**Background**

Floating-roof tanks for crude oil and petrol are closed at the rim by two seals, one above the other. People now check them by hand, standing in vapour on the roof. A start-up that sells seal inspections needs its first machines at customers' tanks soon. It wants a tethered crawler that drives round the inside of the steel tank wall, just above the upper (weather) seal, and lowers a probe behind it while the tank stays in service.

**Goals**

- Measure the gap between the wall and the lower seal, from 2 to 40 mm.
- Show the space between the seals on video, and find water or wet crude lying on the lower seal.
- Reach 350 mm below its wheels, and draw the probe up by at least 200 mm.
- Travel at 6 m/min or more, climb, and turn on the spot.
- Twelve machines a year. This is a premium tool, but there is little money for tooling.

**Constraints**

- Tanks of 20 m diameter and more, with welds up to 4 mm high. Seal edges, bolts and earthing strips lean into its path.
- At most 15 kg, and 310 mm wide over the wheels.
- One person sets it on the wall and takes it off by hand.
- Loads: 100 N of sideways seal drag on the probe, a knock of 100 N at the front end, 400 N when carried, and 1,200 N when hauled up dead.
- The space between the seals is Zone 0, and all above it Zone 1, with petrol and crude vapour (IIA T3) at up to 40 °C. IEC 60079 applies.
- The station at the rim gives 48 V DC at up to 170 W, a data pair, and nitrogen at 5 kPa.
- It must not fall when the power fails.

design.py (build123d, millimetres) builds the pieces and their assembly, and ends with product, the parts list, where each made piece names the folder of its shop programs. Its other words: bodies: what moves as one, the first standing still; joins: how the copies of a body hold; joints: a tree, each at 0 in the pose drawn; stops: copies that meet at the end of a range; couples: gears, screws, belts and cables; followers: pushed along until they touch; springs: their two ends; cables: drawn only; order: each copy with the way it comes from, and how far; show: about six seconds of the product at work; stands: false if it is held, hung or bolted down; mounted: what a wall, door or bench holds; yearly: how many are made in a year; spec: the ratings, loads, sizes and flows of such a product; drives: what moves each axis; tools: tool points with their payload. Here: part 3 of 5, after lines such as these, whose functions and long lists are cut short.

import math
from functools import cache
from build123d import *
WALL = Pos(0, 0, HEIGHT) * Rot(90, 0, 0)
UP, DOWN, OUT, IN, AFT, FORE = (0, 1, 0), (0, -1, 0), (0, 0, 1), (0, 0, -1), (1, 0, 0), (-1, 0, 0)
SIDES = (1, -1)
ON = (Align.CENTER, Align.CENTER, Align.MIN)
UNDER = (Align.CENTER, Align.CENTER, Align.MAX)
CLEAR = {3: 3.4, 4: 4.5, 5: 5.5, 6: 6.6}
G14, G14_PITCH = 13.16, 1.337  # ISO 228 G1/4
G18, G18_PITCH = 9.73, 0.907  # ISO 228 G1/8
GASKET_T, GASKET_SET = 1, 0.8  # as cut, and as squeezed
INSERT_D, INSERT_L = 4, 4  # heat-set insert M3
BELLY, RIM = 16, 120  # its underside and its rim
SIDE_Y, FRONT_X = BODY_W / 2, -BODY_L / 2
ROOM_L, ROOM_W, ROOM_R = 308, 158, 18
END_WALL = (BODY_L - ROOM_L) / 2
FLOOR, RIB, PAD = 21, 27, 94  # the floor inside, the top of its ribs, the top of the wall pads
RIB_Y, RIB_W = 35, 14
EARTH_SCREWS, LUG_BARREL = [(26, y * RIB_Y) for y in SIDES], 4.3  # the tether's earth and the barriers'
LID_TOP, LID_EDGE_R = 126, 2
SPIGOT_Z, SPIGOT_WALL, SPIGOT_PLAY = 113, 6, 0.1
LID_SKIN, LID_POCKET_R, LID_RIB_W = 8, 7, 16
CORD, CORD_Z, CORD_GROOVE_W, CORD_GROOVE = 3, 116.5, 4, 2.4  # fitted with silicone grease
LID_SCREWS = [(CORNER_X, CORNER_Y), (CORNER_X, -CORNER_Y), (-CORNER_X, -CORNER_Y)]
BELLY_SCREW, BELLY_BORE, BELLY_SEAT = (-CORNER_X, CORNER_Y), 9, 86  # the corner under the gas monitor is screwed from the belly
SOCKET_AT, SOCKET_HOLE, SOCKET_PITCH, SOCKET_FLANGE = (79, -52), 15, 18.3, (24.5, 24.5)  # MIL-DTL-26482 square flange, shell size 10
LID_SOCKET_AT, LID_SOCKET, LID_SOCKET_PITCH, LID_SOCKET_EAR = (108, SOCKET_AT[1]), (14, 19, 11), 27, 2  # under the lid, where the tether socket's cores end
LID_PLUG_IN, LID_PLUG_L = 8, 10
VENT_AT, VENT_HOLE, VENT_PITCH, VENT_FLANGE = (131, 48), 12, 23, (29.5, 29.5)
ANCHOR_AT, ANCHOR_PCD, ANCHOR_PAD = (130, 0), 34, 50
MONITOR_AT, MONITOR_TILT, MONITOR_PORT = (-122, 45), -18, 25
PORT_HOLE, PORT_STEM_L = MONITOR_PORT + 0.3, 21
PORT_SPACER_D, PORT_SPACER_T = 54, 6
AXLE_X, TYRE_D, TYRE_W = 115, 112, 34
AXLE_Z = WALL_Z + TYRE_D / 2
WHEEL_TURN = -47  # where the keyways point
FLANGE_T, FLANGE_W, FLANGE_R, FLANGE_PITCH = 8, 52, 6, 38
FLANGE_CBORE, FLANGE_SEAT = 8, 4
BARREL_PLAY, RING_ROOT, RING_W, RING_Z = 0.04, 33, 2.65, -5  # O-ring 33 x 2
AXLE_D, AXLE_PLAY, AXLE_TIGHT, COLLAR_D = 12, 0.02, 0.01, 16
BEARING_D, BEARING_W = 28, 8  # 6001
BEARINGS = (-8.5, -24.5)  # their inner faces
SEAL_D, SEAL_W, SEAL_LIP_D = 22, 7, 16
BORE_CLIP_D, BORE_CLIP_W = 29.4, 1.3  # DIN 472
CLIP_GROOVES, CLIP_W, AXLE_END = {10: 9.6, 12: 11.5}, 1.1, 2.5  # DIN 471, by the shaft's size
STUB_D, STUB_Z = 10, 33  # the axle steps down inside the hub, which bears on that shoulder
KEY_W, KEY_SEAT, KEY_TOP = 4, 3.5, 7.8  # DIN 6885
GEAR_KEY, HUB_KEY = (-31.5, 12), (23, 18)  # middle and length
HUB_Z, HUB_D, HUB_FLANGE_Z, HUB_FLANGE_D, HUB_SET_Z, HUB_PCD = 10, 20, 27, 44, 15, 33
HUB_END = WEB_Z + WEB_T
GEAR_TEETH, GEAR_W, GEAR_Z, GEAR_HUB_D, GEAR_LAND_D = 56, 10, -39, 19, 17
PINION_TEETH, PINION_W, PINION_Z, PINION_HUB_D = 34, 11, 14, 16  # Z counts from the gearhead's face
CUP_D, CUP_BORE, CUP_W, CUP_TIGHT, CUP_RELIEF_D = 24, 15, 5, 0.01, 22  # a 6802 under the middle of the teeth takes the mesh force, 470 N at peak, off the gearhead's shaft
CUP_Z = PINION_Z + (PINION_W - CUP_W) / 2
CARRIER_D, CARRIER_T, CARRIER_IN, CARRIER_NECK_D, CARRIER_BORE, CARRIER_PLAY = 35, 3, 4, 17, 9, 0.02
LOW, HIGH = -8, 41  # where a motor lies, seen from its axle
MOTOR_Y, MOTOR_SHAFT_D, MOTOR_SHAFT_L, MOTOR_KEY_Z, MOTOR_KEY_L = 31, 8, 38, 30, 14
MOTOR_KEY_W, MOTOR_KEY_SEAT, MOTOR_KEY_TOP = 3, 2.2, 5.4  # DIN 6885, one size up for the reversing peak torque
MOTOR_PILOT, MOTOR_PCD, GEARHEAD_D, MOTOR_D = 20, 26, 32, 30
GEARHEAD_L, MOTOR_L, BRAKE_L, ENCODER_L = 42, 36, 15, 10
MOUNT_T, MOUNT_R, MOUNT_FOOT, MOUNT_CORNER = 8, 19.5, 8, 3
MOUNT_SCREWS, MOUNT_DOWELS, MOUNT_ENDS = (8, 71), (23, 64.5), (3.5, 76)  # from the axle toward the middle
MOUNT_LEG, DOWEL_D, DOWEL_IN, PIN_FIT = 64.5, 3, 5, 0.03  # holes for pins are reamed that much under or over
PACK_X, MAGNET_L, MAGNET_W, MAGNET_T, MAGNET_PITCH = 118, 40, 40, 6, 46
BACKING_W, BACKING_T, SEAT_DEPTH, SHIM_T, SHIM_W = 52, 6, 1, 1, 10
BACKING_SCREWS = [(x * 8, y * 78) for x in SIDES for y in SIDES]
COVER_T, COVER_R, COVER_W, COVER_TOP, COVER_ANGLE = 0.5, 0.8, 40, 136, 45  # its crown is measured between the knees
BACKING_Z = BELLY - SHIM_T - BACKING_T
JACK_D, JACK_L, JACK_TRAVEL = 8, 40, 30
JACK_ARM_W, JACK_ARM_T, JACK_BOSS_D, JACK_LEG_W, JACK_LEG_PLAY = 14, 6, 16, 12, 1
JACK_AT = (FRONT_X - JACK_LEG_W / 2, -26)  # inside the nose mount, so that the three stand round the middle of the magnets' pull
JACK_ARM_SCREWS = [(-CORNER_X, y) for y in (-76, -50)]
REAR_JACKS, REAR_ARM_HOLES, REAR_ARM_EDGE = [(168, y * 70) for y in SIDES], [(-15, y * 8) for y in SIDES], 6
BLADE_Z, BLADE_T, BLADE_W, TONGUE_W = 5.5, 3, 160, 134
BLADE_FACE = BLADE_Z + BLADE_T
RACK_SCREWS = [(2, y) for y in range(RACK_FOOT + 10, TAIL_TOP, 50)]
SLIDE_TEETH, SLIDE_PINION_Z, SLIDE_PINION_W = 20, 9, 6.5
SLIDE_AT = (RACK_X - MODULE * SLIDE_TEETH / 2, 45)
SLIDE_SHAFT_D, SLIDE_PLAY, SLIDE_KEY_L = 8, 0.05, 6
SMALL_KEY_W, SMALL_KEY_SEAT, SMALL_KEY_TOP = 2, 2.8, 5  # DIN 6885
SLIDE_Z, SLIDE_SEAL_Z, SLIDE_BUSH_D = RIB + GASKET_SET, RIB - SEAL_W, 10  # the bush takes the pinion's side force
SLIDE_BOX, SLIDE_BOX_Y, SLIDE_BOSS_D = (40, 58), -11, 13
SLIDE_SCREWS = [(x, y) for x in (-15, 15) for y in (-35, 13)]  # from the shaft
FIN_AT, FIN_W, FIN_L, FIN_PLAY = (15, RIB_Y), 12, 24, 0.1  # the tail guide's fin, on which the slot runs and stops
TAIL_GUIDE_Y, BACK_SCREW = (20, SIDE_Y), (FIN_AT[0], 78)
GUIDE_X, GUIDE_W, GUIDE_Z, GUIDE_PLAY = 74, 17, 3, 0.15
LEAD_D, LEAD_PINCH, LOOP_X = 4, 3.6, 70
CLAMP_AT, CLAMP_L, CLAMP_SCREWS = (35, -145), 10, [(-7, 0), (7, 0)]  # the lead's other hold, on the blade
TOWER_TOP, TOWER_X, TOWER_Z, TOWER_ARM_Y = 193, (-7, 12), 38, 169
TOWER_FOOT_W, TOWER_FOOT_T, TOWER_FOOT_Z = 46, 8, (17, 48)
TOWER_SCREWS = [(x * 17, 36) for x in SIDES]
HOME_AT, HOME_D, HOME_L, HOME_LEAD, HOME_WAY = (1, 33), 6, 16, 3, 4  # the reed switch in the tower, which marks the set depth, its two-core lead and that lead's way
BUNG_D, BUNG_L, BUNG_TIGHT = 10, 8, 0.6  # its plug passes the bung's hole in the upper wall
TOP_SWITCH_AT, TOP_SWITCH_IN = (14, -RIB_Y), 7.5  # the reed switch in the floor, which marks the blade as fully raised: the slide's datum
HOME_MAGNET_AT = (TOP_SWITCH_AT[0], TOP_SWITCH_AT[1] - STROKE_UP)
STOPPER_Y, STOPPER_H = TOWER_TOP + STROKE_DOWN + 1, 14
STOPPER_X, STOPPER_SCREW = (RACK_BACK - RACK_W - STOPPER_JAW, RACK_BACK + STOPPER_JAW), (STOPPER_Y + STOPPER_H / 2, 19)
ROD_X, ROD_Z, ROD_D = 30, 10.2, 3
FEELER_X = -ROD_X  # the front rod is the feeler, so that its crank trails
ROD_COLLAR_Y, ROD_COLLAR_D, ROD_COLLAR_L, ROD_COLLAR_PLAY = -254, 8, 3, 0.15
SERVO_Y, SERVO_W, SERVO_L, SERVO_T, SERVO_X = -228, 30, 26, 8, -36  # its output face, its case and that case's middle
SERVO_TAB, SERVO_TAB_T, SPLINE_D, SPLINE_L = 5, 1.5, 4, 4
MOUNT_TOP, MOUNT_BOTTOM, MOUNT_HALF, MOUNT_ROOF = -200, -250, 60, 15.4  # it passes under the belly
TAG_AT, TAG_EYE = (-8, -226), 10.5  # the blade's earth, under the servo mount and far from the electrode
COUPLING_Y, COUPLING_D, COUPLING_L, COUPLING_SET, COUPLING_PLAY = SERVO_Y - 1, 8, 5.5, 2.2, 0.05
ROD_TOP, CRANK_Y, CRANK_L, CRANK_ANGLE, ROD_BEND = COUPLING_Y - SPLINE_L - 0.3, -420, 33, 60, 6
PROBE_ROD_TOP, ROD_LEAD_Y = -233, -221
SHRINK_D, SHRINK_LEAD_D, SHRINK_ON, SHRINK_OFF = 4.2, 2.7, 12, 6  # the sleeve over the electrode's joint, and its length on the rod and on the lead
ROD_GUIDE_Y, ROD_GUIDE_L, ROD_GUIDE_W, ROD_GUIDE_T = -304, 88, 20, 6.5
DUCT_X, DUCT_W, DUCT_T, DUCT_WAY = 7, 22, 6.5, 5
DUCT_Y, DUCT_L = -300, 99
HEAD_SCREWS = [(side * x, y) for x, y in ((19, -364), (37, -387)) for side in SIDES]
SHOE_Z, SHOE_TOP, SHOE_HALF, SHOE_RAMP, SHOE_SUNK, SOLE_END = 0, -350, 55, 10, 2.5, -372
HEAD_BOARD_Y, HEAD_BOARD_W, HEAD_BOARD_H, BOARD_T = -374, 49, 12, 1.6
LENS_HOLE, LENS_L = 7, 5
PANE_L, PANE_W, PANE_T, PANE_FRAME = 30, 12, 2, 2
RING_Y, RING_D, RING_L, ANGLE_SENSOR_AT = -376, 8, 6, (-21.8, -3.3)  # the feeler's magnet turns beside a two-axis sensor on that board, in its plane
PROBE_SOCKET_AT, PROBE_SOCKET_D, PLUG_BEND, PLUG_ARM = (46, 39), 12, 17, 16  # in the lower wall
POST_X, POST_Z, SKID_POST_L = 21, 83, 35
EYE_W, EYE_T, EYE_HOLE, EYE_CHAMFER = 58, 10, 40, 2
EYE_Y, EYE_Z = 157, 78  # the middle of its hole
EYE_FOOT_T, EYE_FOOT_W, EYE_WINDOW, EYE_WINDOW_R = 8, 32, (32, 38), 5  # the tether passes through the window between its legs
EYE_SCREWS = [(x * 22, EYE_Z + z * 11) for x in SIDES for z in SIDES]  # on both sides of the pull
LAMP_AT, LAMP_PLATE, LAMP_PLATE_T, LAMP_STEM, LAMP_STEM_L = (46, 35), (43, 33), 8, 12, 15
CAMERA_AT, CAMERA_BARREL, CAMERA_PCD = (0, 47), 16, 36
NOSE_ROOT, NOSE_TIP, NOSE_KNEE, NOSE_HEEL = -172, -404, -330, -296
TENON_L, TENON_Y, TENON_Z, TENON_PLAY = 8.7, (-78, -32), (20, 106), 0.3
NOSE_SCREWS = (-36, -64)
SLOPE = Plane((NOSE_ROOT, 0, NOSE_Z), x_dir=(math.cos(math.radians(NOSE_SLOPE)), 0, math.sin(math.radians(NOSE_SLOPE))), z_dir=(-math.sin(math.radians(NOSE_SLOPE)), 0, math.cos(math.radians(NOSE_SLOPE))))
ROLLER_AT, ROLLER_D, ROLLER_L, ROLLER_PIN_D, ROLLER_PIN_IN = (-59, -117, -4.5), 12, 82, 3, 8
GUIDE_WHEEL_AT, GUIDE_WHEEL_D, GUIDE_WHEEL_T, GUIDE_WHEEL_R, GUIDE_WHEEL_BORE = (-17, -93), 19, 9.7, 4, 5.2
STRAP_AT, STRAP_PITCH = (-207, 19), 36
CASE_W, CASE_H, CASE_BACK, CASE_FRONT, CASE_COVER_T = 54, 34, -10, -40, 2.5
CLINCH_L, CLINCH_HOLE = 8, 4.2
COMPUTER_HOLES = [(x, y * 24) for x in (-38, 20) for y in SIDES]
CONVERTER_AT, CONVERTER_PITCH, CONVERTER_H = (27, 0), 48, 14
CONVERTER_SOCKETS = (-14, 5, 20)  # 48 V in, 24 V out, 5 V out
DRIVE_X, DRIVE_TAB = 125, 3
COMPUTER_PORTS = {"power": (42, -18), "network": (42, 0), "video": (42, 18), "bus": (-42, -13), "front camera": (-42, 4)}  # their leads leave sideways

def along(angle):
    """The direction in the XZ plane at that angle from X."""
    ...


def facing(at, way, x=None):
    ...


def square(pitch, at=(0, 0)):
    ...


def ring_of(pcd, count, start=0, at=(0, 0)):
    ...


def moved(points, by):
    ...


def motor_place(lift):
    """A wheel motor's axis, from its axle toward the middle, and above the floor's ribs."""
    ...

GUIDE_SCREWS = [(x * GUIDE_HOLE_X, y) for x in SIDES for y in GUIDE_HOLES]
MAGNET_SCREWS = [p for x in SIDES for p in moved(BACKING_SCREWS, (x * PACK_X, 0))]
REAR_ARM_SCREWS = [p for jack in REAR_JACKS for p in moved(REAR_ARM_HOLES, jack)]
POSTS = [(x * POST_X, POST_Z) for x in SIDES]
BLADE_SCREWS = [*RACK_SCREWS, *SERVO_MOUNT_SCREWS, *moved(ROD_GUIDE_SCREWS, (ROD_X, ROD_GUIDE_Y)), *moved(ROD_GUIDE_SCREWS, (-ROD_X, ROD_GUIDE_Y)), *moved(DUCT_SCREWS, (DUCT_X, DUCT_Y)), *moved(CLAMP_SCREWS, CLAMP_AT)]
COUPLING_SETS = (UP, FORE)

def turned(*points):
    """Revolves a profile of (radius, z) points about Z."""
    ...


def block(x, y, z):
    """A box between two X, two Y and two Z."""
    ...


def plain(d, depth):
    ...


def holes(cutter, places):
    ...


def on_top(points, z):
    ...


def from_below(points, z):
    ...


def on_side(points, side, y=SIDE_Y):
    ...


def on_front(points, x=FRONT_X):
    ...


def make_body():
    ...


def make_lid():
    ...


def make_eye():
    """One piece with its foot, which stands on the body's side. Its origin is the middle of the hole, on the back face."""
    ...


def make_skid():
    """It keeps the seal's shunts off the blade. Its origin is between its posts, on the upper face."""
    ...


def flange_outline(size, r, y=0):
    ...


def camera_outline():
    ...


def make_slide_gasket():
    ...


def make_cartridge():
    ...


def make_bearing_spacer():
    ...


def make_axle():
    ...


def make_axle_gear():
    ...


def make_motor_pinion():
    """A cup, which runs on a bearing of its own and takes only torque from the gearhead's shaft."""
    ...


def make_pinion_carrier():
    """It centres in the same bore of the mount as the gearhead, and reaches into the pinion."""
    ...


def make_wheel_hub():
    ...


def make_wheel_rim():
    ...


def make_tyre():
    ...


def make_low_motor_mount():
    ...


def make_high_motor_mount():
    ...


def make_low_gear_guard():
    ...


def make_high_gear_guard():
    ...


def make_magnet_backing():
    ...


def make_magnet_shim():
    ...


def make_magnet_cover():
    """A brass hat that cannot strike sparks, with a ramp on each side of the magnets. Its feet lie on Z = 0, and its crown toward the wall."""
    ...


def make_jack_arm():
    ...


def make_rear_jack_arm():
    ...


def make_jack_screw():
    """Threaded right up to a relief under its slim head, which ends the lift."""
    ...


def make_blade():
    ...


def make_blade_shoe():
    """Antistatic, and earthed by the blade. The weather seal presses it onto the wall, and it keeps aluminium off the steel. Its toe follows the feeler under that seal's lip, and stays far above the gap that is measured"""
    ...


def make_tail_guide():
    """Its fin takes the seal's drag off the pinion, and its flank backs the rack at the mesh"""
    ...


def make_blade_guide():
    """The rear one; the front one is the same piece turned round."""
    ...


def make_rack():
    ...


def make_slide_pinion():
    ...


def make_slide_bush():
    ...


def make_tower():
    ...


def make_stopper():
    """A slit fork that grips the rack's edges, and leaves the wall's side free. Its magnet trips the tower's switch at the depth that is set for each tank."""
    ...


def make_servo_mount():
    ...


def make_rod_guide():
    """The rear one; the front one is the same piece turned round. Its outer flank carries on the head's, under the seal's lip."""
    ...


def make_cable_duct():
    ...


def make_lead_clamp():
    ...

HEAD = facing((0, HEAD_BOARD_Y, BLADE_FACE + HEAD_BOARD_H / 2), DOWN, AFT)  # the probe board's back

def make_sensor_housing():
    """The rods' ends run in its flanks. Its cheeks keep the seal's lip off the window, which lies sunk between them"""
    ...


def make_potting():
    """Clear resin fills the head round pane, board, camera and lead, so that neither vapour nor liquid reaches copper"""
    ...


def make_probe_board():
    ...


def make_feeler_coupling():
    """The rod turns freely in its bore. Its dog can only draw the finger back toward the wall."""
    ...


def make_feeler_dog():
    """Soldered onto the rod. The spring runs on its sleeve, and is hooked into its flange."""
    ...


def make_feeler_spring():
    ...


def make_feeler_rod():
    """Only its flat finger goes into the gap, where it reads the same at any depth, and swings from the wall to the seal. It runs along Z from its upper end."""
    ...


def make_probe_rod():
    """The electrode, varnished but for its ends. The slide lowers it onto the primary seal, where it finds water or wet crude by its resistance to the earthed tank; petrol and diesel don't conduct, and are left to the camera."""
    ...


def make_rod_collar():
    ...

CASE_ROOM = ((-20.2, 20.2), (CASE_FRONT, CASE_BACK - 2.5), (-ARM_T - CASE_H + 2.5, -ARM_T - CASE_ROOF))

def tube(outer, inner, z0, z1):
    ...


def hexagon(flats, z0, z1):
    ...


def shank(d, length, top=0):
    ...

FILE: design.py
@cache
def make_cap_screw(d, length):  # ISO 4762
    head, key = {3: (5.5, 2.5), 4: (7, 3), 5: (8.5, 4), 6: (10, 5), 8: (13, 6)}[d]
    with BuildPart() as screw:
        add(turned((0, d), (0.45 * head, d), (head / 2, 0.9 * d), (head / 2, 0), *shank(d, length)))
        add(hexagon(key, 0.45 * d, d), mode=Mode.SUBTRACT)
    return screw.part


@cache
def make_button_screw(d, length):  # ISO 7380
    head, key = {3: (5.7, 2), 4: (7.6, 2.5), 5: (9.5, 3)}[d]
    with BuildPart() as screw:
        add(turned((0, 0.55 * d), (0.22 * head, 0.55 * d), (0.4 * head, 0.34 * d), (head / 2, 0.08 * d), (head / 2, 0), *shank(d, length)))
        add(hexagon(key, 0.2 * d, d), mode=Mode.SUBTRACT)
    return screw.part


@cache
def make_flat_screw(d, length):  # ISO 10642
    with BuildPart() as screw:
        add(turned((0, 0), (1.12 * d, 0), *shank(d, length, -0.62 * d)))
        add(hexagon({3: 2, 4: 2.5}[d], -0.42 * d, 0), mode=Mode.SUBTRACT)
    return screw.part


@cache
def make_set_screw(d, length):  # ISO 4026
    with BuildPart() as screw:
        add(turned((0, 0), *shank(d, length)))
        add(hexagon(d / 2, -0.39 * length, 0), mode=Mode.SUBTRACT)
    return screw.part


@cache
def make_tapping_screw():  # 2.9 x 9.5
    with BuildPart() as screw:
        add(turned((0, 2.4), (1.8, 2.4), (2.75, 1.4), (2.75, 0), (1.45, 0), (1.45, -7.2), (0.3, -9.5), (0, -9.5)))
        add([block((-1.3, 1.3), (-0.3, 0.3), (1.2, 3)), block((-0.3, 0.3), (-1.3, 1.3), (1.2, 3))], mode=Mode.SUBTRACT)
    return screw.part


def make_shoulder_screw():  # 5 x 10, M4
    with BuildPart() as screw:
        add(turned((0, 14), (4.1, 14), (4.5, 13.6), (4.5, 10), (2.5, 10), (2.5, 0), (1.5, 0), (1.5, -2), *shank(4, 8, -2)))
        add(hexagon(2.5, 12, 14), mode=Mode.SUBTRACT)
    return screw.part


@cache
def make_dowel(d, length):  # ISO 2338
    return turned((0, 0), (0.4 * d, 0), (d / 2, 0.1 * d), (d / 2, length - 0.1 * d), (0.4 * d, length), (0, length))


@cache
def make_post(d, flats, length, stud, depth):
    """A male-female hexagon standoff."""
    with BuildPart() as post:
        add(hexagon(flats, 0, length))
        add(turned((0, 0), *shank(d, stud)))
        holes(plain(d, depth), [Pos(0, 0, length)])
    return post.part


@cache
def make_key(width, length):  # DIN 6885 A
    with BuildPart() as key:
        with BuildSketch():
            SlotOverall(length, width)
        extrude(amount=width)
    return key.part


@cache
def make_shaft_circlip(d):  # DIN 471, 1 thick
    inner = CLIP_GROOVES[d] / 2
    with BuildPart() as ring:
        with BuildSketch():
            with Locations((0, 0.36)):
                Circle(inner + 1.44)
            with Locations(*[(x * 3.35, -0.6 * inner) for x in SIDES]):
                Rectangle(3.4, inner + 3.3, align=(Align.CENTER, Align.MAX))
            Circle(inner + 3.3, mode=Mode.INTERSECT)
            Circle(inner, mode=Mode.SUBTRACT)
            Rectangle(3.3, 2 * inner, align=(Align.CENTER, Align.MAX), mode=Mode.SUBTRACT)
            with Locations(*[(x * 3.35, -inner - 0.8) for x in SIDES]):
                Circle(0.85, mode=Mode.SUBTRACT)
        extrude(amount=1)
    return ring.part


@cache
def make_bore_circlip():  # DIN 472, 28 x 1.2
    outer = BORE_CLIP_D / 2
    with BuildPart() as ring:
        with BuildSketch():
            Circle(outer)
            with Locations((0, -0.6)):
                Circle(outer - 2.3, mode=Mode.SUBTRACT)
            with Locations((-4.7, -11), (4.7, -11)):
                Circle(2)
                Circle(1, mode=Mode.SUBTRACT)
            Rectangle(5.4, 2 * outer, align=(Align.CENTER, Align.MAX), mode=Mode.SUBTRACT)
        extrude(amount=1.2)
    return ring.part


@cache
def make_shaft_seal(d):
    """Its air side lies on Z = 0."""
    r, h, w = d / 2, (SEAL_D - d) / 2, SEAL_W
    case = [(0.93, 0), (1, 0.1), (1, 0.9), (0.93, 1), (0.76, 1), (0.72, 0.95), (0.72, 0.28)]
    lip = [(0.3, 0.28), (0.25, 0.42), (0.3, 0.56), (0.4, 0.62), (0.4, 0.72), (0.3, 0.95), (0.23, 0.95), (0, 0.72), (0.205, 0.28), (0.22, 0)]
    return turned(*[(r + a * h, b * w) for a, b in case], *[(r + a * w, b * w) for a, b in lip])


@cache
def make_o_ring(bore, cord=2):
    with BuildPart() as ring:
        Torus((bore + cord) / 2, cord / 2)
    return ring.part


def make_earth_tag():  # solder tag M3; its tail runs along X
    with BuildPart() as tag:
        with BuildSketch():
            Circle(2.75)
            with Locations((TAG_EYE / 2, 0)):
                SlotCenterToCenter(TAG_EYE, 3)
            Circle(1.6, mode=Mode.SUBTRACT)
            with Locations((TAG_EYE, 0)):
                Circle(0.7, mode=Mode.SUBTRACT)
        extrude(amount=0.3)
    return tag.part


def make_lead_bung():
    return tube(BUNG_D + BUNG_TIGHT, HOME_LEAD, -BUNG_L, 0)


@cache
def make_earth_terminal():  # crimp ring M4; the wire leaves along X
    with BuildPart() as terminal:
        add([tube(8, 4.3, 0, 0.75), block((3, 7.5), (-1.4, 1.4), (0, 0.75))])
        with Locations(facing((7, 0, LUG_BARREL / 2), AFT)):
            add(tube(LUG_BARREL, 0, 0, 10))
    return terminal.part


def make_sensor_window():
    with BuildPart() as pane:
        with BuildSketch():
            Rectangle(PANE_L, PANE_W)
        extrude(amount=PANE_T)
    return pane.part


def make_lid_ring():
    inset = SPIGOT_PLAY + CORD_GROOVE - CORD / 2
    with BuildPart() as ring:
        with BuildSketch(mode=Mode.PRIVATE) as loop:
            RectangleRounded(ROOM_L - 2 * inset, ROOM_W - 2 * inset, ROOM_R - inset)
        path = loop.wire()
        with BuildSketch(Plane(path @ 0, z_dir=path % 0)):
            Circle(CORD / 2)
        sweep(path=path)
    return ring.part


@cache
def make_bearing_ring(outer, inner, width=BEARING_W):
    return tube(outer, inner, 0, width)


@cache
def make_insert(d=3, length=INSERT_L):
    return tube(d + 1, d, -length, 0)


@cache
def make_board_standoff():
    return tube(CLINCH_HOLE, 3, 0, CLINCH_L)


@cache
def make_wall_magnet():
    with BuildPart() as magnet:
        Box(MAGNET_W, MAGNET_L, MAGNET_T, align=UNDER)
    return magnet.part


def make_feeler_magnet():
    return tube(RING_D, ROD_D + 0.05, -RING_L / 2, RING_L / 2)


def make_electrode_sleeve():
    rod, outside, neck = (ROD_D + 0.05) / 2, SHRINK_D / 2, SHRINK_LEAD_D / 2
    return turned((rod, SHRINK_ON), (rod, 0), (0.75, 0), (0.75, -SHRINK_OFF), (neck, -SHRINK_OFF), (neck, -3), (outside, -1), (outside, SHRINK_ON))


@cache
def make_switch_magnet():
    return tube(6, 0, 0, 3)


@cache
def make_home_switch():
    return tube(HOME_D, 0, -HOME_L, 0)


@cache
def make_gland(d, flats, height):
    with BuildPart() as gland:
        add(turned((0, -8), (d / 2, -8), (d / 2, 0), (0.4 * flats, 0), (0.4 * flats, 5.5), (flats / 2, 5.5), (flats / 2, height - 5), (0.38 * flats, height), (0, height)))
        add([hexagon(flats, 0, 3.5), hexagon(flats, 7, height - 7)])
        holes(plain(d / 2, height + 8), [Pos(0, 0, height)])
    return gland.part


# ---------------------------------------------------------------- bought units
# Wheel gearmotor: its face lies on Z = 0, and its socket points along X
@cache
def make_wheel_gearhead():
    with BuildPart() as head:
        add(tube(GEARHEAD_D, MOTOR_SHAFT_D + 0.1, -GEARHEAD_L, 0))
        add(tube(MOTOR_PILOT - 0.04, MOTOR_SHAFT_D + 0.1, 0, 2))
        holes(plain(3, 6), on_top(ring_of(MOTOR_PCD, 4, 45), 0))
    return head.part


@cache
def make_wheel_motor():
    return tube(MOTOR_D, 0, -GEARHEAD_L - MOTOR_L, -GEARHEAD_L)


@cache
def make_wheel_brake():
    return tube(MOTOR_D - 2, 0, -GEARHEAD_L - MOTOR_L - BRAKE_L, -GEARHEAD_L - MOTOR_L)


ENCODER_Z = -GEARHEAD_L - MOTOR_L - BRAKE_L - ENCODER_L / 2


@cache
def make_wheel_encoder():
    with BuildPart() as encoder:
        with Locations((0, 0, ENCODER_Z)):
            Cylinder(MOTOR_D / 2 - 2, ENCODER_L)
            Box(MOTOR_D / 2, 10, 7, align=(Align.MIN, Align.CENTER, Align.CENTER))  # keyed socket
    return encoder.part


@cache
def make_wheel_motor_shaft():
    r = MOTOR_SHAFT_D / 2 - 0.01
    with BuildPart() as shaft:
        add(turned((0, -20), (r, -20), (r, MOTOR_SHAFT_L - 0.5), (r - 0.5, MOTOR_SHAFT_L), (0, MOTOR_SHAFT_L)))
        with BuildSketch(Plane.YZ.offset(MOTOR_KEY_SEAT)):
            with Locations((0, MOTOR_KEY_Z)):
                SlotOverall(MOTOR_KEY_L, MOTOR_KEY_W, rotation=90)
        extrude(amount=r, mode=Mode.SUBTRACT)
    return shaft.part


# Slide gearmotor: its face lies on Z = 0, its shaft points down and its motor along -Y
def make_slide_gearbox():
    with BuildPart() as box:
        extrude(flange_outline(SLIDE_BOX, 3, SLIDE_BOX_Y), amount=33)
        add(tube(SLIDE_BOSS_D, 0, -1, 0))
        holes(plain(SLIDE_SHAFT_D + 0.1, 30), from_below([(0, 0)], -1))
        holes(plain(4, 6), from_below(SLIDE_SCREWS, 0))
    return box.part


def make_slide_motor():
    with BuildPart() as motor:
        with Locations(facing((0, -40, 16.5), DOWN)):
            add(turned((0, 0), (15.75, 0), (15.75, 52), (14, 52), (14, 62), (0, 62)))  # the encoder is its tail
        add(block((-17, -12), (-101, -93), (12.5, 20.5)))  # keyed socket
    return motor.part


def make_slide_motor_shaft():
    r, end = SLIDE_SHAFT_D / 2, SLIDE_PINION_Z - SLIDE_Z
    with BuildPart() as shaft:
        add(turned((0, 28), (r, 28), (r, end + 0.4), (r - 0.4, end), (0, end)))
        with BuildSketch(Plane.YZ.offset(SMALL_KEY_SEAT)):
            with Locations((0, end + SLIDE_PINION_W / 2 + 0.25)):
                SlotOverall(SLIDE_KEY_L, SMALL_KEY_W, rotation=90)
        extrude(amount=r, mode=Mode.SUBTRACT)
    return shaft.part


def make_servo():
    with BuildPart() as servo:
        add(block((SERVO_X - SERVO_W / 2, SERVO_X + SERVO_W / 2), (SERVO_Y, SERVO_Y + SERVO_L), (ROD_Z - SERVO_T / 2, ROD_Z + SERVO_T / 2)))
        add(block((SERVO_X - SERVO_W / 2 - SERVO_TAB, SERVO_X + SERVO_W / 2 + SERVO_TAB), (SERVO_Y + 8, SERVO_Y + 18), (BLADE_FACE, BLADE_FACE + SERVO_TAB_T)))
        holes(plain(SPLINE_D + 0.1, 8), on_side([(FEELER_X, ROD_Z)], -1, -SERVO_Y))
    return servo.part


def make_servo_spline():
    return tube(SPLINE_D, 0, COUPLING_Y - SERVO_Y - 7, SPLINE_L)


def make_probe_camera():
    with BuildPart() as camera:
        add(block((-4, 4), (-HEAD_BOARD_H / 2, 4), (-12, -4)))
        add([tube(LENS_HOLE + 1, 0, -4, 0), tube(LENS_HOLE - 0.2, 0, 0, LENS_L)])
    return camera.part


def make_seal_camera():
    (x0, x1), (y0, y1), (z0, z1) = CASE_ROOM
    with BuildPart() as camera:
        add(block((x0 + 0.2, x1 - 0.2), (y0 + 0.2, y1 - 0.2), (z0 + 0.2, z1 - 0.2)))
        with Locations((0, (CASE_FRONT + CASE_BACK) / 2 - 1, z0 + 0.2)):
            add(tube(14, 9, 0, 1), mode=Mode.SUBTRACT)  # round the lens
    return camera.part


def make_front_camera():
    """Its origin is on the wall's outer face."""
    wall = END_WALL + GASKET_SET
    with BuildPart() as camera:
        extrude(Pos(0, 0, -wall) * camera_outline(), amount=5, dir=IN)
        add(block((-11, 11), (-11, 11), (-wall - 13, -wall)))
        add(tube(CAMERA_BARREL, 0, -wall, 16))
        holes(plain(3, 4), on_top(ring_of(CAMERA_PCD, 3, -90), -wall))
    return camera.part


def make_lens_hood():
    with BuildPart() as hood:
        add(turned((8, 0), (10, 0), (10, 7), (11.5, 7), (11.5, 14), (13.5, 14), (13.5, 24), (12, 26), (2.5, 26), (2.5, 17), (8, 17)))
        with BuildSketch(Plane.XY.offset(8)):
            with PolarLocations(13, 18):
                Rectangle(4.5, 1.8)
        extrude(amount=18, mode=Mode.SUBTRACT)
    return hood.part


LAMP_ROWS = [(5, 43, 33, 11), (10, 51, 38, 17), (17, 53, 40, 19), (24, 45, 36, 17), (31, 31, 28, 13)]  # depth, height, width, corner


def make_lamp():
    """Its back lies on Z = 0; X points up the wall."""
    with BuildPart() as lamp:
        for z, height, width, corner in LAMP_ROWS:
            with BuildSketch(Plane.XY.offset(z)):
                RectangleRounded(height, width, corner)
        loft()
        with BuildSketch():
            RectangleRounded(42, 31, 6)
        extrude(amount=5.5)
        add(tube(26, 19, 30, 35))  # bezel, and its notches
        with Locations((0, 0, 34)), PolarLocations(12, 6, 30):
            Box(3, 2.5, 1, align=ON, mode=Mode.SUBTRACT)
        with Locations(facing((7, -12, 20), (0.35, -1, 0.25))):
            add(tube(21, 0, 3.5, 12), mode=Mode.SUBTRACT)  # a scoop, and the rubber button in it
            add(turned((0, 0), (8, 0), (8, 4.5), (6.8, 5.5), (5.8, 5), (4.5, 6.2), (0, 6.8)))
            add(tube(26, 24, 3, 12), mode=Mode.SUBTRACT)  # a groove round the scoop
        for side in SIDES:  # the pivots on its base
            with Locations(facing((-2, side * 15.5, 2.8), (0, side, 0))):
                add(turned((0, -1), (2.3, -1), (2.3, 0.6), (1.6, 1.2), (0, 1.2)))
        for side in SIDES:  # the two small lights above and below the bezel
            with BuildSketch(Plane((side * 21, 0, 25.5), x_dir=(-side * 0.7, 0, 0.7), z_dir=(side, 0, 1)).offset(-1.8)):
                SlotOverall(11, 5)
            extrude(amount=6, mode=Mode.SUBTRACT)
        add(tube(LAMP_STEM, 5, -LAMP_STEM_L, 0))  # the lead comes through its stem
    return lamp.part


def make_lamp_lens():
    return turned((0, 31), (9.4, 31), (9.4, 33.5), (5, 34.4), (0, 34.6))


def make_relief_valve():
    with BuildPart() as valve:
        add(turned((2.5, -9), (G14 / 2, -9), (G14 / 2, 0), (16, 0), (16, 3), (14.5, 4.5), (11, 4.5), (11, 3.5), (0, 3.5), (0, -1), (2.5, -1)))
        add(hexagon(6, 0.5, 4), mode=Mode.SUBTRACT)
    return valve.part


def make_pressure_switch():
    """A differential switch: the room presses on one face of its diaphragm, and the outside air, through the stem, on the other"""
    with BuildPart() as switch:
        add(turned((0, -6), (G18 / 2, -6), (G18 / 2, 0), (7, 0), (7, 6), (10, 6), (10, 22), (4, 22), (4, 27), (0, 27)))
        add(hexagon(19, 0, 6))
        add(turned((0, -4), (1.5, -4), (1.5, 8), (8, 8), (8, 10), (0, 10)), mode=Mode.SUBTRACT)  # the reference side, behind a sintered filter
        holes(plain(6, 1), from_below([(0, 0)], -6))
        add(tube(16, 0, 10.5, 13), mode=Mode.SUBTRACT)  # the high side, and its port to the room
        holes(plain(2.4, 4), [facing((0, 10, 11.8), UP)])
    return switch.part


# Gas monitor: its origin is the middle of its port, on its back
MONITOR_X, MONITOR_W, MONITOR_H, MONITOR_HEAD_X, MONITOR_HEAD_D, MONITOR_HEAD_L = (-67.5, 33), 45, 46, -46.5, 41, 57
MONITOR_BORE = 16  # the purge leaves by its port, its check valve and its head


def make_monitor_case():
    with BuildPart() as case:
        add(block(MONITOR_X, (-MONITOR_W / 2, MONITOR_W / 2), (0, MONITOR_H)))
        fillet(case.edges().filter_by(Axis.X), 1.5)
        add(tube(MONITOR_PORT, 0, -PORT_STEM_L, 0))
        r, middle = MONITOR_BORE / 2, MONITOR_H / 2
        add(block((MONITOR_HEAD_X - r - 1, r + 1), (-r - 1, r + 1), (middle - r - 1, middle + r + 1)), mode=Mode.SUBTRACT)
        holes(plain(MONITOR_BORE, PORT_STEM_L + middle), from_below([(0, 0)], -PORT_STEM_L))
        holes(plain(MONITOR_BORE, MONITOR_W / 2), on_side([(MONITOR_HEAD_X, middle)], -1, MONITOR_W / 2))
        for y, z in square(MONITOR_W - 10, (0, MONITOR_H / 2)):  # the end plate's screws
            holes(tube(7.5, 5.5, -2, 0), [facing((MONITOR_X[0], y, z), FORE)])
            holes(hexagon(2.5, -2, 0), [facing((MONITOR_X[0], y, z), FORE)])
        holes(tube(6, 4, -1, 0), [Pos(-28, -2, MONITOR_H)])
        add(block((-19, 31), (-21, 21), (MONITOR_H, MONITOR_H + 0.5)))  # rating plate and its rivets
        with Locations((8, 17, MONITOR_H + 0.5), (8, -17, MONITOR_H + 0.5)):
            Sphere(2)
    return case.part


def make_monitor_cap():
    with BuildPart() as cap:
        add(block((MONITOR_X[1], MONITOR_X[1] + 6), (-MONITOR_W / 2, MONITOR_W / 2), (0, MONITOR_H)))
        fillet(cap.edges().filter_by(Axis.X), 1.5)
        with Locations(facing((MONITOR_X[1] + 6, 0, MONITOR_H / 2), AFT)):
            Cylinder(6, 10, align=ON)  # M12 socket
    return cap.part


def make_monitor_head():
    r = MONITOR_HEAD_D / 2
    with BuildPart() as head:
        add(turned((r - 2, 0), (r, 0), (r, MONITOR_HEAD_L - 2), (r - 2, MONITOR_HEAD_L), (0, MONITOR_HEAD_L), (0, MONITOR_HEAD_L - 2), (r - 2, MONITOR_HEAD_L - 2)))
        for angle in range(24, 384, 60):
            with BuildSketch(Plane((0, 0, 0), x_dir=OUT, z_dir=(math.cos(math.radians(angle)), math.sin(math.radians(angle)), 0)).offset(r - 5)):
                with Locations((37.5, 0)), GridLocations(5.6, 0, 6, 1):
                    SlotOverall(16.5, 3, rotation=90)
            extrude(amount=7, mode=Mode.SUBTRACT)
        x, y = ring_of(MONITOR_HEAD_D, 1, 129)[0]
        with Locations(facing((x, y, 7), (x, y, 0))):  # the screw that holds it
            add(tube(4, 0, -1, 0.6))
            add(hexagon(1.5, -0.6, 0.6), mode=Mode.SUBTRACT)
    return head.part


def make_monitor_filter():
    return tube(MONITOR_HEAD_D - 6, MONITOR_BORE, 0, MONITOR_HEAD_L - 2)


def make_monitor_plug():
    with BuildPart() as plug:
        add(turned((6, 2), (7.5, 2), (7.5, 13), (6, 14), (6, 28), (4, 30), (0, 30), (0, 10), (6, 10)))
        with Locations(facing((0, 0, 24), AFT)):
            Cone(5.5, 3.2, 20, align=ON)
    return plug.part


def make_probe_socket():  # M8, 8 pins
    with BuildPart() as socket:
        add(hexagon(15, 0, 3))
        add([tube(PROBE_SOCKET_D, 0, -10, 0), tube(10, 0, 3, 6)])
        holes(plain(8, 6), [Pos(0, 0, 6)])
    return socket.part


def make_probe_plug():  # its lead leaves along X
    with BuildPart() as plug:
        add(turned((0, 0.5), (4, 0.5), (4, 6), (5, 6), (5, 12), (4.2, 12.5), (4.2, PLUG_BEND + 2.5), (2.5, PLUG_BEND + 4), (0, PLUG_BEND + 4)))
        with Locations(facing((0, 0, PLUG_BEND), AFT)):
            Cone(3.6, 2.6, PLUG_ARM, align=ON)
    return plug.part


def make_coupler():
    with BuildPart() as coupler:
        add(hexagon(15, 0, 10))
        add(turned((3, -8), (G14 / 2, -8), (G14 / 2, 10), (8.5, 10), (8.5, 17), (9.5, 18), (9.5, 23), (8.8, 24), (9.5, 25), (9.5, 31), (10, 32), (10, 35), (3.7, 35), (3.7, 27.5), (3.2, 27), (3.2, 25), (3.7, 25), (3.7, 20), (3, 20)))
        holes(plain(6, 10), [Pos(0, 0, 10)])
        holes(tube(20, 18.2, 0, 0.7), [Pos(0, 0, z) for z in (19.3, 21, 26.3, 28, 29.6)])  # grip rings on its sleeve
    return coupler.part


def make_coupler_plug():
    with BuildPart() as plug:
        add(hexagon(14, 52, 65))
        add(turned((2.4, 20.2), (3, 20.2), (3.6, 22), (3.6, 24.9), (3.1, 24.9), (3.1, 27.2), (3.6, 27.7), (3.6, 35), (6, 35), (6, 43), (7.5, 47), (7.5, 52), (6.5, 52), (6.5, 65), (7.5, 65), (7.5, 68), (6.2, 68), (6.2, 74), (7.2, 74), (7.2, 82), (3, 82), (3, 35), (2.4, 35)))
        add(block((-3, 3), (6, 11), (74, 82)))  # the hose clip's ear
        holes(plain(6, 13), [Pos(0, 0, 65)])
    return plug.part


def make_tether_socket():
    with BuildPart() as socket:
        with BuildSketch():
            RectangleRounded(*SOCKET_FLANGE, 3)
            with Locations(*square(SOCKET_PITCH)):
                Circle(1.6, mode=Mode.SUBTRACT)
        extrude(amount=2)
        add(tube(SOCKET_HOLE - 0.2, 0, -7, 0))
        add(tube(16, 0, 2, 14))
    return socket.part


def make_lid_socket():
    """It hangs from Z = 0, and its mouth faces along X"""
    x, y, z = LID_SOCKET[0] / 2, LID_SOCKET[1] / 2, -LID_SOCKET[2]
    with BuildPart() as socket:
        with BuildSketch():
            SlotCenterToCenter(LID_SOCKET_PITCH, 7, rotation=90)
            with GridLocations(0, LID_SOCKET_PITCH, 1, 2):
                Circle(1.6, mode=Mode.SUBTRACT)
        extrude(amount=-LID_SOCKET_EAR)
        add(block((-x, x), (-y, y), (z, 0)))
        add(block((x - LID_PLUG_IN, x), (1.3 - y, y - 1.3), (z + 1.3, -1.3)), mode=Mode.SUBTRACT)
        with BuildSketch(Plane.XZ):  # the barb for the plug's latch
            Polygon((x - 4, z), (x - 4, z - 0.8), (x - 1, z), align=None)
        extrude(amount=2, both=True)
    return socket.part


def make_lid_plug():  # in its socket's frame
    x, y, z = LID_SOCKET[0] / 2, LID_SOCKET[1] / 2, -LID_SOCKET[2]
    with BuildPart() as plug:
        add(block((x - LID_PLUG_IN + 0.2, x), (1.4 - y, y - 1.4), (z + 1.4, -1.4)))
        add(block((x, x + LID_PLUG_L), (-y, y), (z, -1)))
        with BuildSketch(Plane.XZ):  # the latch
            Polygon((x + 8, z), (x + 6, z), (x + 6, z - 0.9), (x - 4.1, z - 0.9), (x - 4.1, z - 0.2), (x - 5, z - 0.2), (x - 6.5, z - 2), (x + 8, z - 2), align=None)
        extrude(amount=2, both=True)
    return plug.part


def make_tether_plug():
    with BuildPart() as plug:
        add(turned((8, 4), (10.5, 4), (10.5, 17), (9, 17), (9, 19), (10, 19), (10, 28), (8.5, 29), (8.5, 36), (0, 36), (0, 14), (8, 14)))
        add([tube(22, 20, 7, 7.8), tube(21, 18.6, 25.5, 26.7), tube(18, 16, 32, 32.8)], mode=Mode.SUBTRACT)  # the seams of coupling nut, shell and end bell
    return plug.part


def make_tether_plug_clamp():
    with BuildPart() as clamp:
        add(turned((0, 36), (7.5, 36), (7.5, 42), (8.5, 43), (8.5, 50), (7, 53), (5.6, 53), (5.6, 48), (0, 48)))
        add(block((-3, 3), (-11, 11), (44, 50)))
        with Locations(*[facing((0, y * 9, 47), AFT) for y in SIDES]):  # its two screws
            add([tube(4.5, 0, 3, 5), tube(2.5, 0, -5, -3)])
    return clamp.part


def make_purge_vent():
    with BuildPart() as vent:
        with BuildSketch():
            RectangleRounded(*VENT_FLANGE, 2)
            with Locations(*square(VENT_PITCH)):
                Circle(1.6, mode=Mode.SUBTRACT)
        extrude(amount=4)
        add(turned((0, 4), (10, 4), (10, 22), (7, 26), (0, 26)))
        with Locations(facing((0, 0, 16), AFT)):  # a seam parts the elbow from its cap
            add(turned((0, 0), (8.5, 0), (8.5, 14), (7.7, 14), (7.7, 16), (10, 16), (10, 27), (10.7, 28), (10.7, 37), (9, 39), (0, 39)))
        holes(plain(VENT_HOLE - 2, 20), from_below([(0, 0)], 0))
        holes(plain(6, 22), [facing((39, 0, 16), AFT)])  # its poppet, which is shut, lies between these
    return vent.part


def oval(width, length, wire):
    """A closed link in the XZ plane, by its centre line."""
    with BuildPart() as link:
        with BuildSketch(mode=Mode.PRIVATE) as loop:
            SlotOverall(length, width, rotation=90)
        path = Plane.XZ * loop.wire()
        with BuildSketch(Plane(path @ 0, z_dir=path % 0)):
            Circle(wire / 2)
        sweep(path=path)
    return link.part


def make_anchor():
    with BuildPart() as anchor:
        add(turned((0, 0), (25, 0), (25, 2), (24, 3), (12, 3), (12, 14), (9, 17), (0, 17)))
        with Locations((0, 0, 27)):
            add(oval(16, 36, 6))
        holes(plain(CLEAR[5], 3), on_top(ring_of(ANCHOR_PCD, 3), 3))
    return anchor.part


def make_shackle():
    with BuildPart() as shackle:
        add(oval(15, 24, 5))
        with Locations(facing((0, 0, 16), AFT)):  # the swage that ends the grip's eye
            add(turned((0, -12), (4.5, -12), (6.5, -8), (6.5, 2), (4, 11), (0, 12)))
    return shackle.part


def make_eye_strap():
    half = STRAP_PITCH / 2
    with BuildPart() as strap:
        with BuildLine(Plane.XZ):
            FilletPolyline((4 - half, 1.5), (8.5 - half, 1.5), (0, 23), (half - 8.5, 1.5), (half - 4, 1.5), radius=4.5)
        with BuildSketch(Plane.YZ.offset(4 - half)):
            with Locations((0, 1.5)):
                Circle(1.4)
        sweep()
        with BuildSketch():
            with Locations((half - 1, 0), (1 - half, 0)):
                SlotOverall(10, 7.5)
            with Locations((half, 0), (-half, 0)):
                Circle(1.6, mode=Mode.SUBTRACT)
        extrude(amount=1.5)
    return strap.part


@cache
def make_motor_drive():
    with BuildPart() as drive:
        add(block((-12, 12), (-RIB_Y - 6, RIB_Y + 6), (0, DRIVE_TAB)))
        add(block((-12, 12), (-29, 29), (DRIVE_TAB, 38)))
        for y in (-20, 0, 20):  # keyed sockets: a motor, the supply, a motor
            add(block((-4, 4), (y - 6, y + 6), (38, 44) if y else (38, 41)))
        holes(plain(CLEAR[4], DRIVE_TAB), on_top([(0, y * RIB_Y) for y in SIDES], DRIVE_TAB))
    return drive.part


def make_converter():  # its base plate lies on the floor, on heat-sink paste
    with BuildPart() as converter:
        add(block((-15, 15), (-29, 29), (0, CONVERTER_H)))
        for y in CONVERTER_SOCKETS:  # keyed
            add(block((15, 25), (y - 6, y + 6), (2, CONVERTER_H - 2)))
        holes(plain(CLEAR[3], CONVERTER_H), on_top([(0, y * CONVERTER_PITCH / 2) for y in SIDES], CONVERTER_H))
    return converter.part

def make_computer():
    with BuildPart() as computer:
        with BuildSketch():
            RectangleRounded(85, 56, 3)
            with Locations(*COMPUTER_HOLES):
                Circle(1.6, mode=Mode.SUBTRACT)
        extrude(amount=BOARD_T)
        for x, y in COMPUTER_PORTS.values():  # keyed sockets
            add(block((x, x - math.copysign(12, x)), (y - 6, y + 6), (BOARD_T, 11)))
        for x in range(-22, 6, 4):  # heat sink
            add(block((x, x + 2), (-12, 12), (BOARD_T, 10)))
    return computer.part


# ---------------------------------------------------------------- places
WHEELS = {"front upper": (-1, 1), "front lower": (-1, -1), "rear upper": (1, 1), "rear lower": (1, -1)}  # end, side


def lift_of(end, side):
    return HIGH if end == side else LOW


def motor_axis(end, side, y):
    u, v = motor_place(lift_of(end, side))
    return Vector(end * (AXLE_X - u), side * y, RIB + v)


def pinion_turn(end, side):
    """Where a pinion's set screw points when it meshes: toward the lid."""
    lift, tooth = lift_of(end, side), 360 / PINION_TEETH
    toward = 180 - lift if end > 0 else lift
    meshed = toward + 180 + tooth / 2 - (WHEEL_TURN - toward) * GEAR_TEETH / PINION_TEETH
    return meshed + tooth * round((90 - meshed) / tooth)


AXLES = [facing((end * AXLE_X, side * SIDE_Y, AXLE_Z), (0, side, 0), along(WHEEL_TURN)) for end, side in WHEELS.values()]
MOTORS = [facing(motor_axis(end, side, MOTOR_Y), (0, side, 0), (end, 0, 0) if lift_of(end, side) == HIGH else OUT) for end, side in WHEELS.values()]
SHAFTS = [facing(motor_axis(end, side, MOTOR_Y), (0, side, 0), -along(pinion_turn(end, side))) for end, side in WHEELS.values()]
FLANGES = [facing((end * AXLE_X, side * SIDE_Y, AXLE_Z), (0, side, 0), AFT) for end, side in WHEELS.values()]
FLIP = Rot(180, 0, 0)
SLIDE = Pos(*SLIDE_AT, SLIDE_Z)
FEELER = facing((FEELER_X, COUPLING_Y, ROD_Z), DOWN, AFT)
ELECTRODE = facing((ROD_X, PROBE_ROD_TOP, ROD_Z), DOWN, IN)
JACKS = [JACK_AT, *REAR_JACKS]
LID_CONNECTOR = Pos(*LID_SOCKET_AT, LID_TOP - LID_SKIN)
MONITOR = Pos(*MONITOR_AT, LID_TOP + PORT_SPACER_T) * Rot(0, 0, MONITOR_TILT)
MONITOR_HEAD = MONITOR * facing((MONITOR_HEAD_X, -MONITOR_W / 2, MONITOR_H / 2), DOWN, AFT)
LAMP = on_front([LAMP_AT], FRONT_X - GASKET_SET - LAMP_PLATE_T)[0]
SOCKET = Pos(*SOCKET_AT, LID_TOP + GASKET_SET)
LOOP_START = Vector(LOOP_X, -SIDE_Y - PLUG_BEND, BELLY - LEAD_D / 2)
PROBE_SOCKET = facing((PROBE_SOCKET_AT[0], -SIDE_Y, PROBE_SOCKET_AT[1]), DOWN, (LOOP_START.X - PROBE_SOCKET_AT[0], 0, LOOP_START.Z - PROBE_SOCKET_AT[1]))
EARTHS = [facing((x, y, RIB), OUT, (0, y, 0)) for x, y in EARTH_SCREWS]
TAG = facing((*TAG_AT, BLADE_FACE), OUT, AFT)
ROLLER = SLOPE.location * facing(ROLLER_AT, AFT)
GUIDE_WHEEL = SLOPE.location * Pos(*GUIDE_WHEEL_AT)
BACKINGS = [Pos(x * PACK_X, 0, BACKING_Z) for x in SIDES]
TENON_SCREWS = [(NOSE_ROOT + TENON_L / 2, y) for y in NOSE_SCREWS]
STRAP_SCREWS = [(STRAP_AT[0] + x * STRAP_PITCH / 2, STRAP_AT[1]) for x in SIDES]
PROBE_INSERTS = BLADE_SCREWS[len(RACK_SCREWS):] + HEAD_SCREWS

if __name__ == "__main__":
    assembly = Compound(children=[
        WALL * make_body(),  # Body-1
        WALL * make_lid(),  # Lid-1
        WALL * Pos(0, 0, CORD_Z) * make_lid_ring(),  # Lid O-ring-1
        *[WALL * p * make_flat_screw(4, 16) for p in on_top(LID_SCREWS, LID_TOP)],  # Lid screw
        WALL * facing((*BELLY_SCREW, BELLY_SEAT), IN) * make_cap_screw(4, 40),  # Long lid screw-1
        *[WALL * p * make_cartridge() for p in FLANGES],  # Cartridge
        *[WALL * p * Pos(0, 0, RING_Z) * make_o_ring(RING_ROOT) for p in FLANGES],  # Cartridge O-ring
        *[WALL * p * Pos(x, y, FLANGE_SEAT) * make_cap_screw(4, 10) for p in FLANGES for x, y in square(FLANGE_PITCH)],  # Cartridge screw
        *[WALL * p * Pos(0, 0, SEAL_W) * FLIP * make_shaft_seal(AXLE_D) for p in FLANGES],  # Axle seal
        *[WALL * p * Pos(0, 0, z) * make_bearing_ring(BEARING_D, 17.7) for p in FLANGES for z in BEARINGS],  # Bearing outer ring
        *[WALL * p * Pos(0, 0, z) * make_bearing_ring(17.1, AXLE_D) for p in AXLES for z in BEARINGS],  # Bearing inner ring
        *[WALL * p * Pos(0, 0, BEARINGS[1] + BEARING_W) * make_bearing_spacer() for p in FLANGES],  # Bearing spacer
        *[WALL * p * Pos(0, 0, BEARINGS[1] - 1.25) * make_bore_circlip() for p in FLANGES],  # Bore circlip
        *[WALL * p * make_axle() for p in AXLES],  # Axle
        *[WALL * p * facing((KEY_SEAT, 0, GEAR_KEY[0]), AFT, OUT) * make_key(KEY_W, GEAR_KEY[1]) for p in AXLES],  # Axle key
        *[WALL * p * facing((KEY_SEAT, 0, HUB_KEY[0]), AFT, OUT) * make_key(KEY_W, HUB_KEY[1]) for p in AXLES],  # Hub key
        *[WALL * p * Pos(0, 0, GEAR_Z - CLIP_W + 0.05) * make_shaft_circlip(AXLE_D) for p in AXLES],  # Shaft circlip
        *[WALL * p * Pos(0, 0, HUB_END + 0.05) * make_shaft_circlip(STUB_D) for p in AXLES],  # Hub circlip
        *[WALL * p * make_axle_gear() for p in AXLES],  # Axle gear
        *[WALL * p * make_wheel_hub() for p in AXLES],  # Wheel hub
        *[WALL * p * facing((-HUB_D / 2 + AXLE_PLAY / 2, 0, HUB_SET_Z), FORE) * make_set_screw(4, 4) for p in AXLES],  # Hub set screw
        *[WALL * p * make_wheel_rim() for p in AXLES],  # Wheel rim
        *[WALL * p * make_tyre() for p in AXLES],  # Tyre
        *[WALL * p * Pos(x, y, HUB_END) * make_button_screw(4, 10) for p in AXLES for x, y in ring_of(HUB_PCD, 4, 45)],  # Rim screw
        *[WALL * facing((end * AXLE_X, -end * (MOTOR_Y + MOUNT_T), RIB), (0, end, 0), (-end, 0, 0)) * make_low_motor_mount() for end in (-1, 1)],  # Low motor mount
        *[WALL * facing((end * AXLE_X, end * MOTOR_Y, RIB), (0, end, 0), (-end, 0, 0)) * make_high_motor_mount() for end in (-1, 1)],  # High motor mount
        *[WALL * Pos(end * (AXLE_X - u), side * RIB_Y, RIB - DOWEL_IN) * make_dowel(DOWEL_D, 2 * DOWEL_IN) for end, side in WHEELS.values() for u in MOUNT_DOWELS],  # Mount dowel
        *[WALL * Pos(end * (AXLE_X - u), side * RIB_Y, RIB + MOUNT_FOOT) * make_cap_screw(4, 14) for end, side in WHEELS.values() for u in MOUNT_SCREWS],  # Mount screw
        *[WALL * p * make_wheel_gearhead() for p in MOTORS],  # Wheel gearhead
        *[WALL * p * make_wheel_motor() for p in MOTORS],  # Wheel motor
        *[WALL * p * make_wheel_brake() for p in MOTORS],  # Wheel brake
        *[WALL * p * make_wheel_encoder() for p in MOTORS],  # Wheel encoder
        *[WALL * p * make_wheel_motor_shaft() for p in SHAFTS],  # Wheel motor shaft
        *[WALL * p * make_pinion_carrier() for p in MOTORS],  # Pinion carrier
        *[WALL * p * Pos(x, y, MOUNT_T + CARRIER_T) * make_flat_screw(3, 16) for p in MOTORS for x, y in ring_of(MOTOR_PCD, 4, 45)],  # Motor screw
        *[WALL * p * Pos(0, 0, CUP_Z) * make_bearing_ring(17.9, CUP_BORE, CUP_W) for p in MOTORS],  # Pinion bearing inner ring
        *[WALL * p * Pos(0, 0, CUP_Z) * make_bearing_ring(CUP_D, 18.5, CUP_W) for p in SHAFTS],  # Pinion bearing outer ring
        *[WALL * p * make_motor_pinion() for p in SHAFTS],  # Motor pinion
        *[WALL * p * facing((MOTOR_KEY_SEAT, 0, MOTOR_KEY_Z), AFT, OUT) * make_key(MOTOR_KEY_W, MOTOR_KEY_L) for p in SHAFTS],  # Motor key
        *[WALL * p * facing((-PINION_HUB_D / 2 + AXLE_PLAY / 2, 0, MOTOR_KEY_Z), FORE) * make_set_screw(3, 4) for p in SHAFTS],  # Pinion set screw
        *[WALL * Rot(0, 0, turn) * make_low_gear_guard() for turn in (180, 0)],  # Low gear guard
        *[WALL * Rot(0, 0, turn) * make_high_gear_guard() for turn in (180, 0)],  # High gear guard
        *[WALL * p * make_magnet_backing() for p in BACKINGS],  # Magnet backing
        *[WALL * p * Pos(0, k * MAGNET_PITCH, SEAT_DEPTH) * make_wall_magnet() for p in BACKINGS for k in (-1, 0, 1)],  # Wall magnet
        *[WALL * p * make_magnet_cover() for p in BACKINGS],  # Magnet cover
        *[WALL * p * Pos(0, y, BACKING_T) * make_magnet_shim() for p in BACKINGS for _, y in BACKING_SCREWS[:2]],  # Magnet shim
        *[WALL * p * make_button_screw(4, 14) for p in from_below(MAGNET_SCREWS, BACKING_Z - COVER_T)],  # Magnet screw
        WALL * Pos(*JACK_AT, BELLY - JACK_ARM_T) * make_jack_arm(),  # Jack arm-1
        *[WALL * Pos(*jack, BELLY - JACK_ARM_T) * make_rear_jack_arm() for jack in REAR_JACKS],  # Rear jack arm
        *[WALL * p * make_button_screw(4, 12) for p in from_below(JACK_ARM_SCREWS + REAR_ARM_SCREWS, BELLY - JACK_ARM_T)],  # Jack arm screw
        *[WALL * Pos(*jack, BELLY + JACK_TRAVEL) * make_jack_screw() for jack in JACKS],  # Jack screw
        WALL * Pos(*SLIDE_AT, RIB) * make_slide_gasket(),  # Slide gasket-1
        WALL * Pos(*SLIDE_AT, BELLY) * make_slide_bush(),  # Slide bush-1
        WALL * SLIDE * make_slide_gearbox(),  # Slide gearbox-1
        WALL * SLIDE * make_slide_motor(),  # Slide motor-1
        WALL * SLIDE * make_slide_motor_shaft(),  # Slide motor shaft-1
        *[WALL * p * make_flat_screw(4, 16) for p in from_below(moved(SLIDE_SCREWS, SLIDE_AT), BELLY)],  # Slide motor screw
        WALL * Pos(*SLIDE_AT, SLIDE_SEAL_Z) * make_shaft_seal(SLIDE_SHAFT_D),  # Slide seal-1
        WALL * Pos(*SLIDE_AT, SLIDE_PINION_Z) * make_slide_pinion(),  # Slide pinion-1
        WALL * Pos(*SLIDE_AT, SLIDE_PINION_Z) * facing((SMALL_KEY_SEAT, 0, SLIDE_PINION_W / 2 + 0.25), AFT, OUT) * make_key(SMALL_KEY_W, SLIDE_KEY_L),  # Slide key-1
        *[WALL * Rot(0, 0, turn) * make_blade_guide() for turn in (0, 180)],  # Blade guide
        WALL * make_tail_guide(),  # Tail guide-1
        *[WALL * p * make_flat_screw(4, 20) for p in from_below([*GUIDE_SCREWS, FIN_AT], GUIDE_Z)],  # Guide screw
        WALL * facing((*BACK_SCREW, BLADE_FACE + GUIDE_PLAY), IN) * make_flat_screw(4, 14),  # Tail guide screw-1
        WALL * make_blade(),  # Blade-1
        WALL * make_rack(),  # Rack-1
        *[WALL * p * make_flat_screw(3, 8) for p in from_below(BLADE_SCREWS, BLADE_Z)],  # Blade screw
        WALL * make_blade_shoe(),  # Blade shoe-1
        *[WALL * p * make_flat_screw(3, 10) for p in from_below(HEAD_SCREWS, SHOE_Z + SHOE_SUNK)],  # Shoe screw
        WALL * Pos(*CLAMP_AT) * make_lead_clamp(),  # Lead clamp-1
        *[WALL * p * make_insert() for p in from_below(PROBE_INSERTS, BLADE_FACE)],  # Probe insert
        WALL * TAG * make_earth_tag(),  # Earth tag-1
        WALL * TAG * Pos(0, 0, 0.3) * make_button_screw(3, 4),  # Earth tag screw-1
        WALL * make_servo_mount(),  # Servo mount-1
        WALL * facing((*HOME_MAGNET_AT, MOUNT_ROOF), IN) * make_switch_magnet(),  # Home magnet-1
        WALL * make_servo(),  # Servo-1
        WALL * FEELER * make_servo_spline(),  # Servo spline-1
        WALL * FEELER * make_feeler_coupling(),  # Feeler coupling-1
        *[WALL * FEELER * facing(Vector(side) * COUPLING_D / 2 + (0, 0, COUPLING_SET), side) * make_set_screw(2, 2) for side in COUPLING_SETS],  # Coupling set screw
        WALL * FEELER * Pos(0, 0, COUPLING_Y - ROD_TOP) * make_feeler_rod(),  # Feeler rod-1
        WALL * FEELER * make_feeler_dog(),  # Feeler dog-1
        WALL * FEELER * make_feeler_spring(),  # Feeler spring-1
        WALL * facing((FEELER_X, RING_Y, ROD_Z), UP) * make_feeler_magnet(),  # Feeler magnet-1
        WALL * ELECTRODE * make_probe_rod(),  # Probe rod-1
        WALL * ELECTRODE * make_electrode_sleeve(),  # Electrode sleeve-1
        *[WALL * facing((x, ROD_COLLAR_Y, ROD_Z), DOWN) * make_rod_collar() for x in (FEELER_X, ROD_X)],  # Rod collar
        *[WALL * Pos(x * ROD_X, ROD_GUIDE_Y) * Rot(0, 0, 90 - 90 * x) * make_rod_guide() for x in SIDES],  # Rod guide
        WALL * Pos(DUCT_X, DUCT_Y) * make_cable_duct(),  # Cable duct-1
        WALL * make_sensor_housing(),  # Sensor housing-1
        WALL * HEAD * Pos(0, 0, LENS_L) * make_sensor_window(),  # Sensor window-1
        WALL * HEAD * make_probe_board(),  # Probe board-1
        WALL * HEAD * make_probe_camera(),  # Probe camera-1
        WALL * make_potting(),  # Potting-1
        WALL * make_stopper(),  # Stopper-1
        WALL * on_front([STOPPER_SCREW], STOPPER_X[0])[0] * make_insert(),  # Stopper insert-1
        WALL * facing((STOPPER_X[1], *STOPPER_SCREW), AFT) * make_cap_screw(3, 16),  # Stopper screw-1
        WALL * on_side([HOME_AT], 1, STOPPER_Y)[0] * make_switch_magnet(),  # Stopper magnet-1
        WALL * make_tower(),  # Tower-1
        *[WALL * p * make_cap_screw(4, 10) for p in on_side(TOWER_SCREWS, 1, SIDE_Y + TOWER_FOOT_T / 2)],  # Tower screw
        WALL * on_side([HOME_AT], 1, TOWER_TOP)[0] * make_home_switch(),  # Home switch-1
        WALL * Pos(*TOP_SWITCH_AT, RIB - TOP_SWITCH_IN + HOME_L) * make_home_switch(),  # Home switch-2
        WALL * on_side([HOME_AT], 1)[0] * make_lead_bung(),  # Lead bung-1
        WALL * Pos(0, EYE_Y, EYE_Z - EYE_T / 2) * make_eye(),  # Lifting eye-1
        *[WALL * p * make_cap_screw(4, 14) for p in on_side(EYE_SCREWS, 1, SIDE_Y + EYE_FOOT_T)],  # Eye screw
        *[WALL * p * make_post(4, 7, SKID_POST_L, 6, 8) for p in on_side(POSTS, -1)],  # Skid post
        WALL * on_side([(0, POST_Z)], -1, SIDE_Y + SKID_POST_L)[0] * make_skid(),  # Skid-1
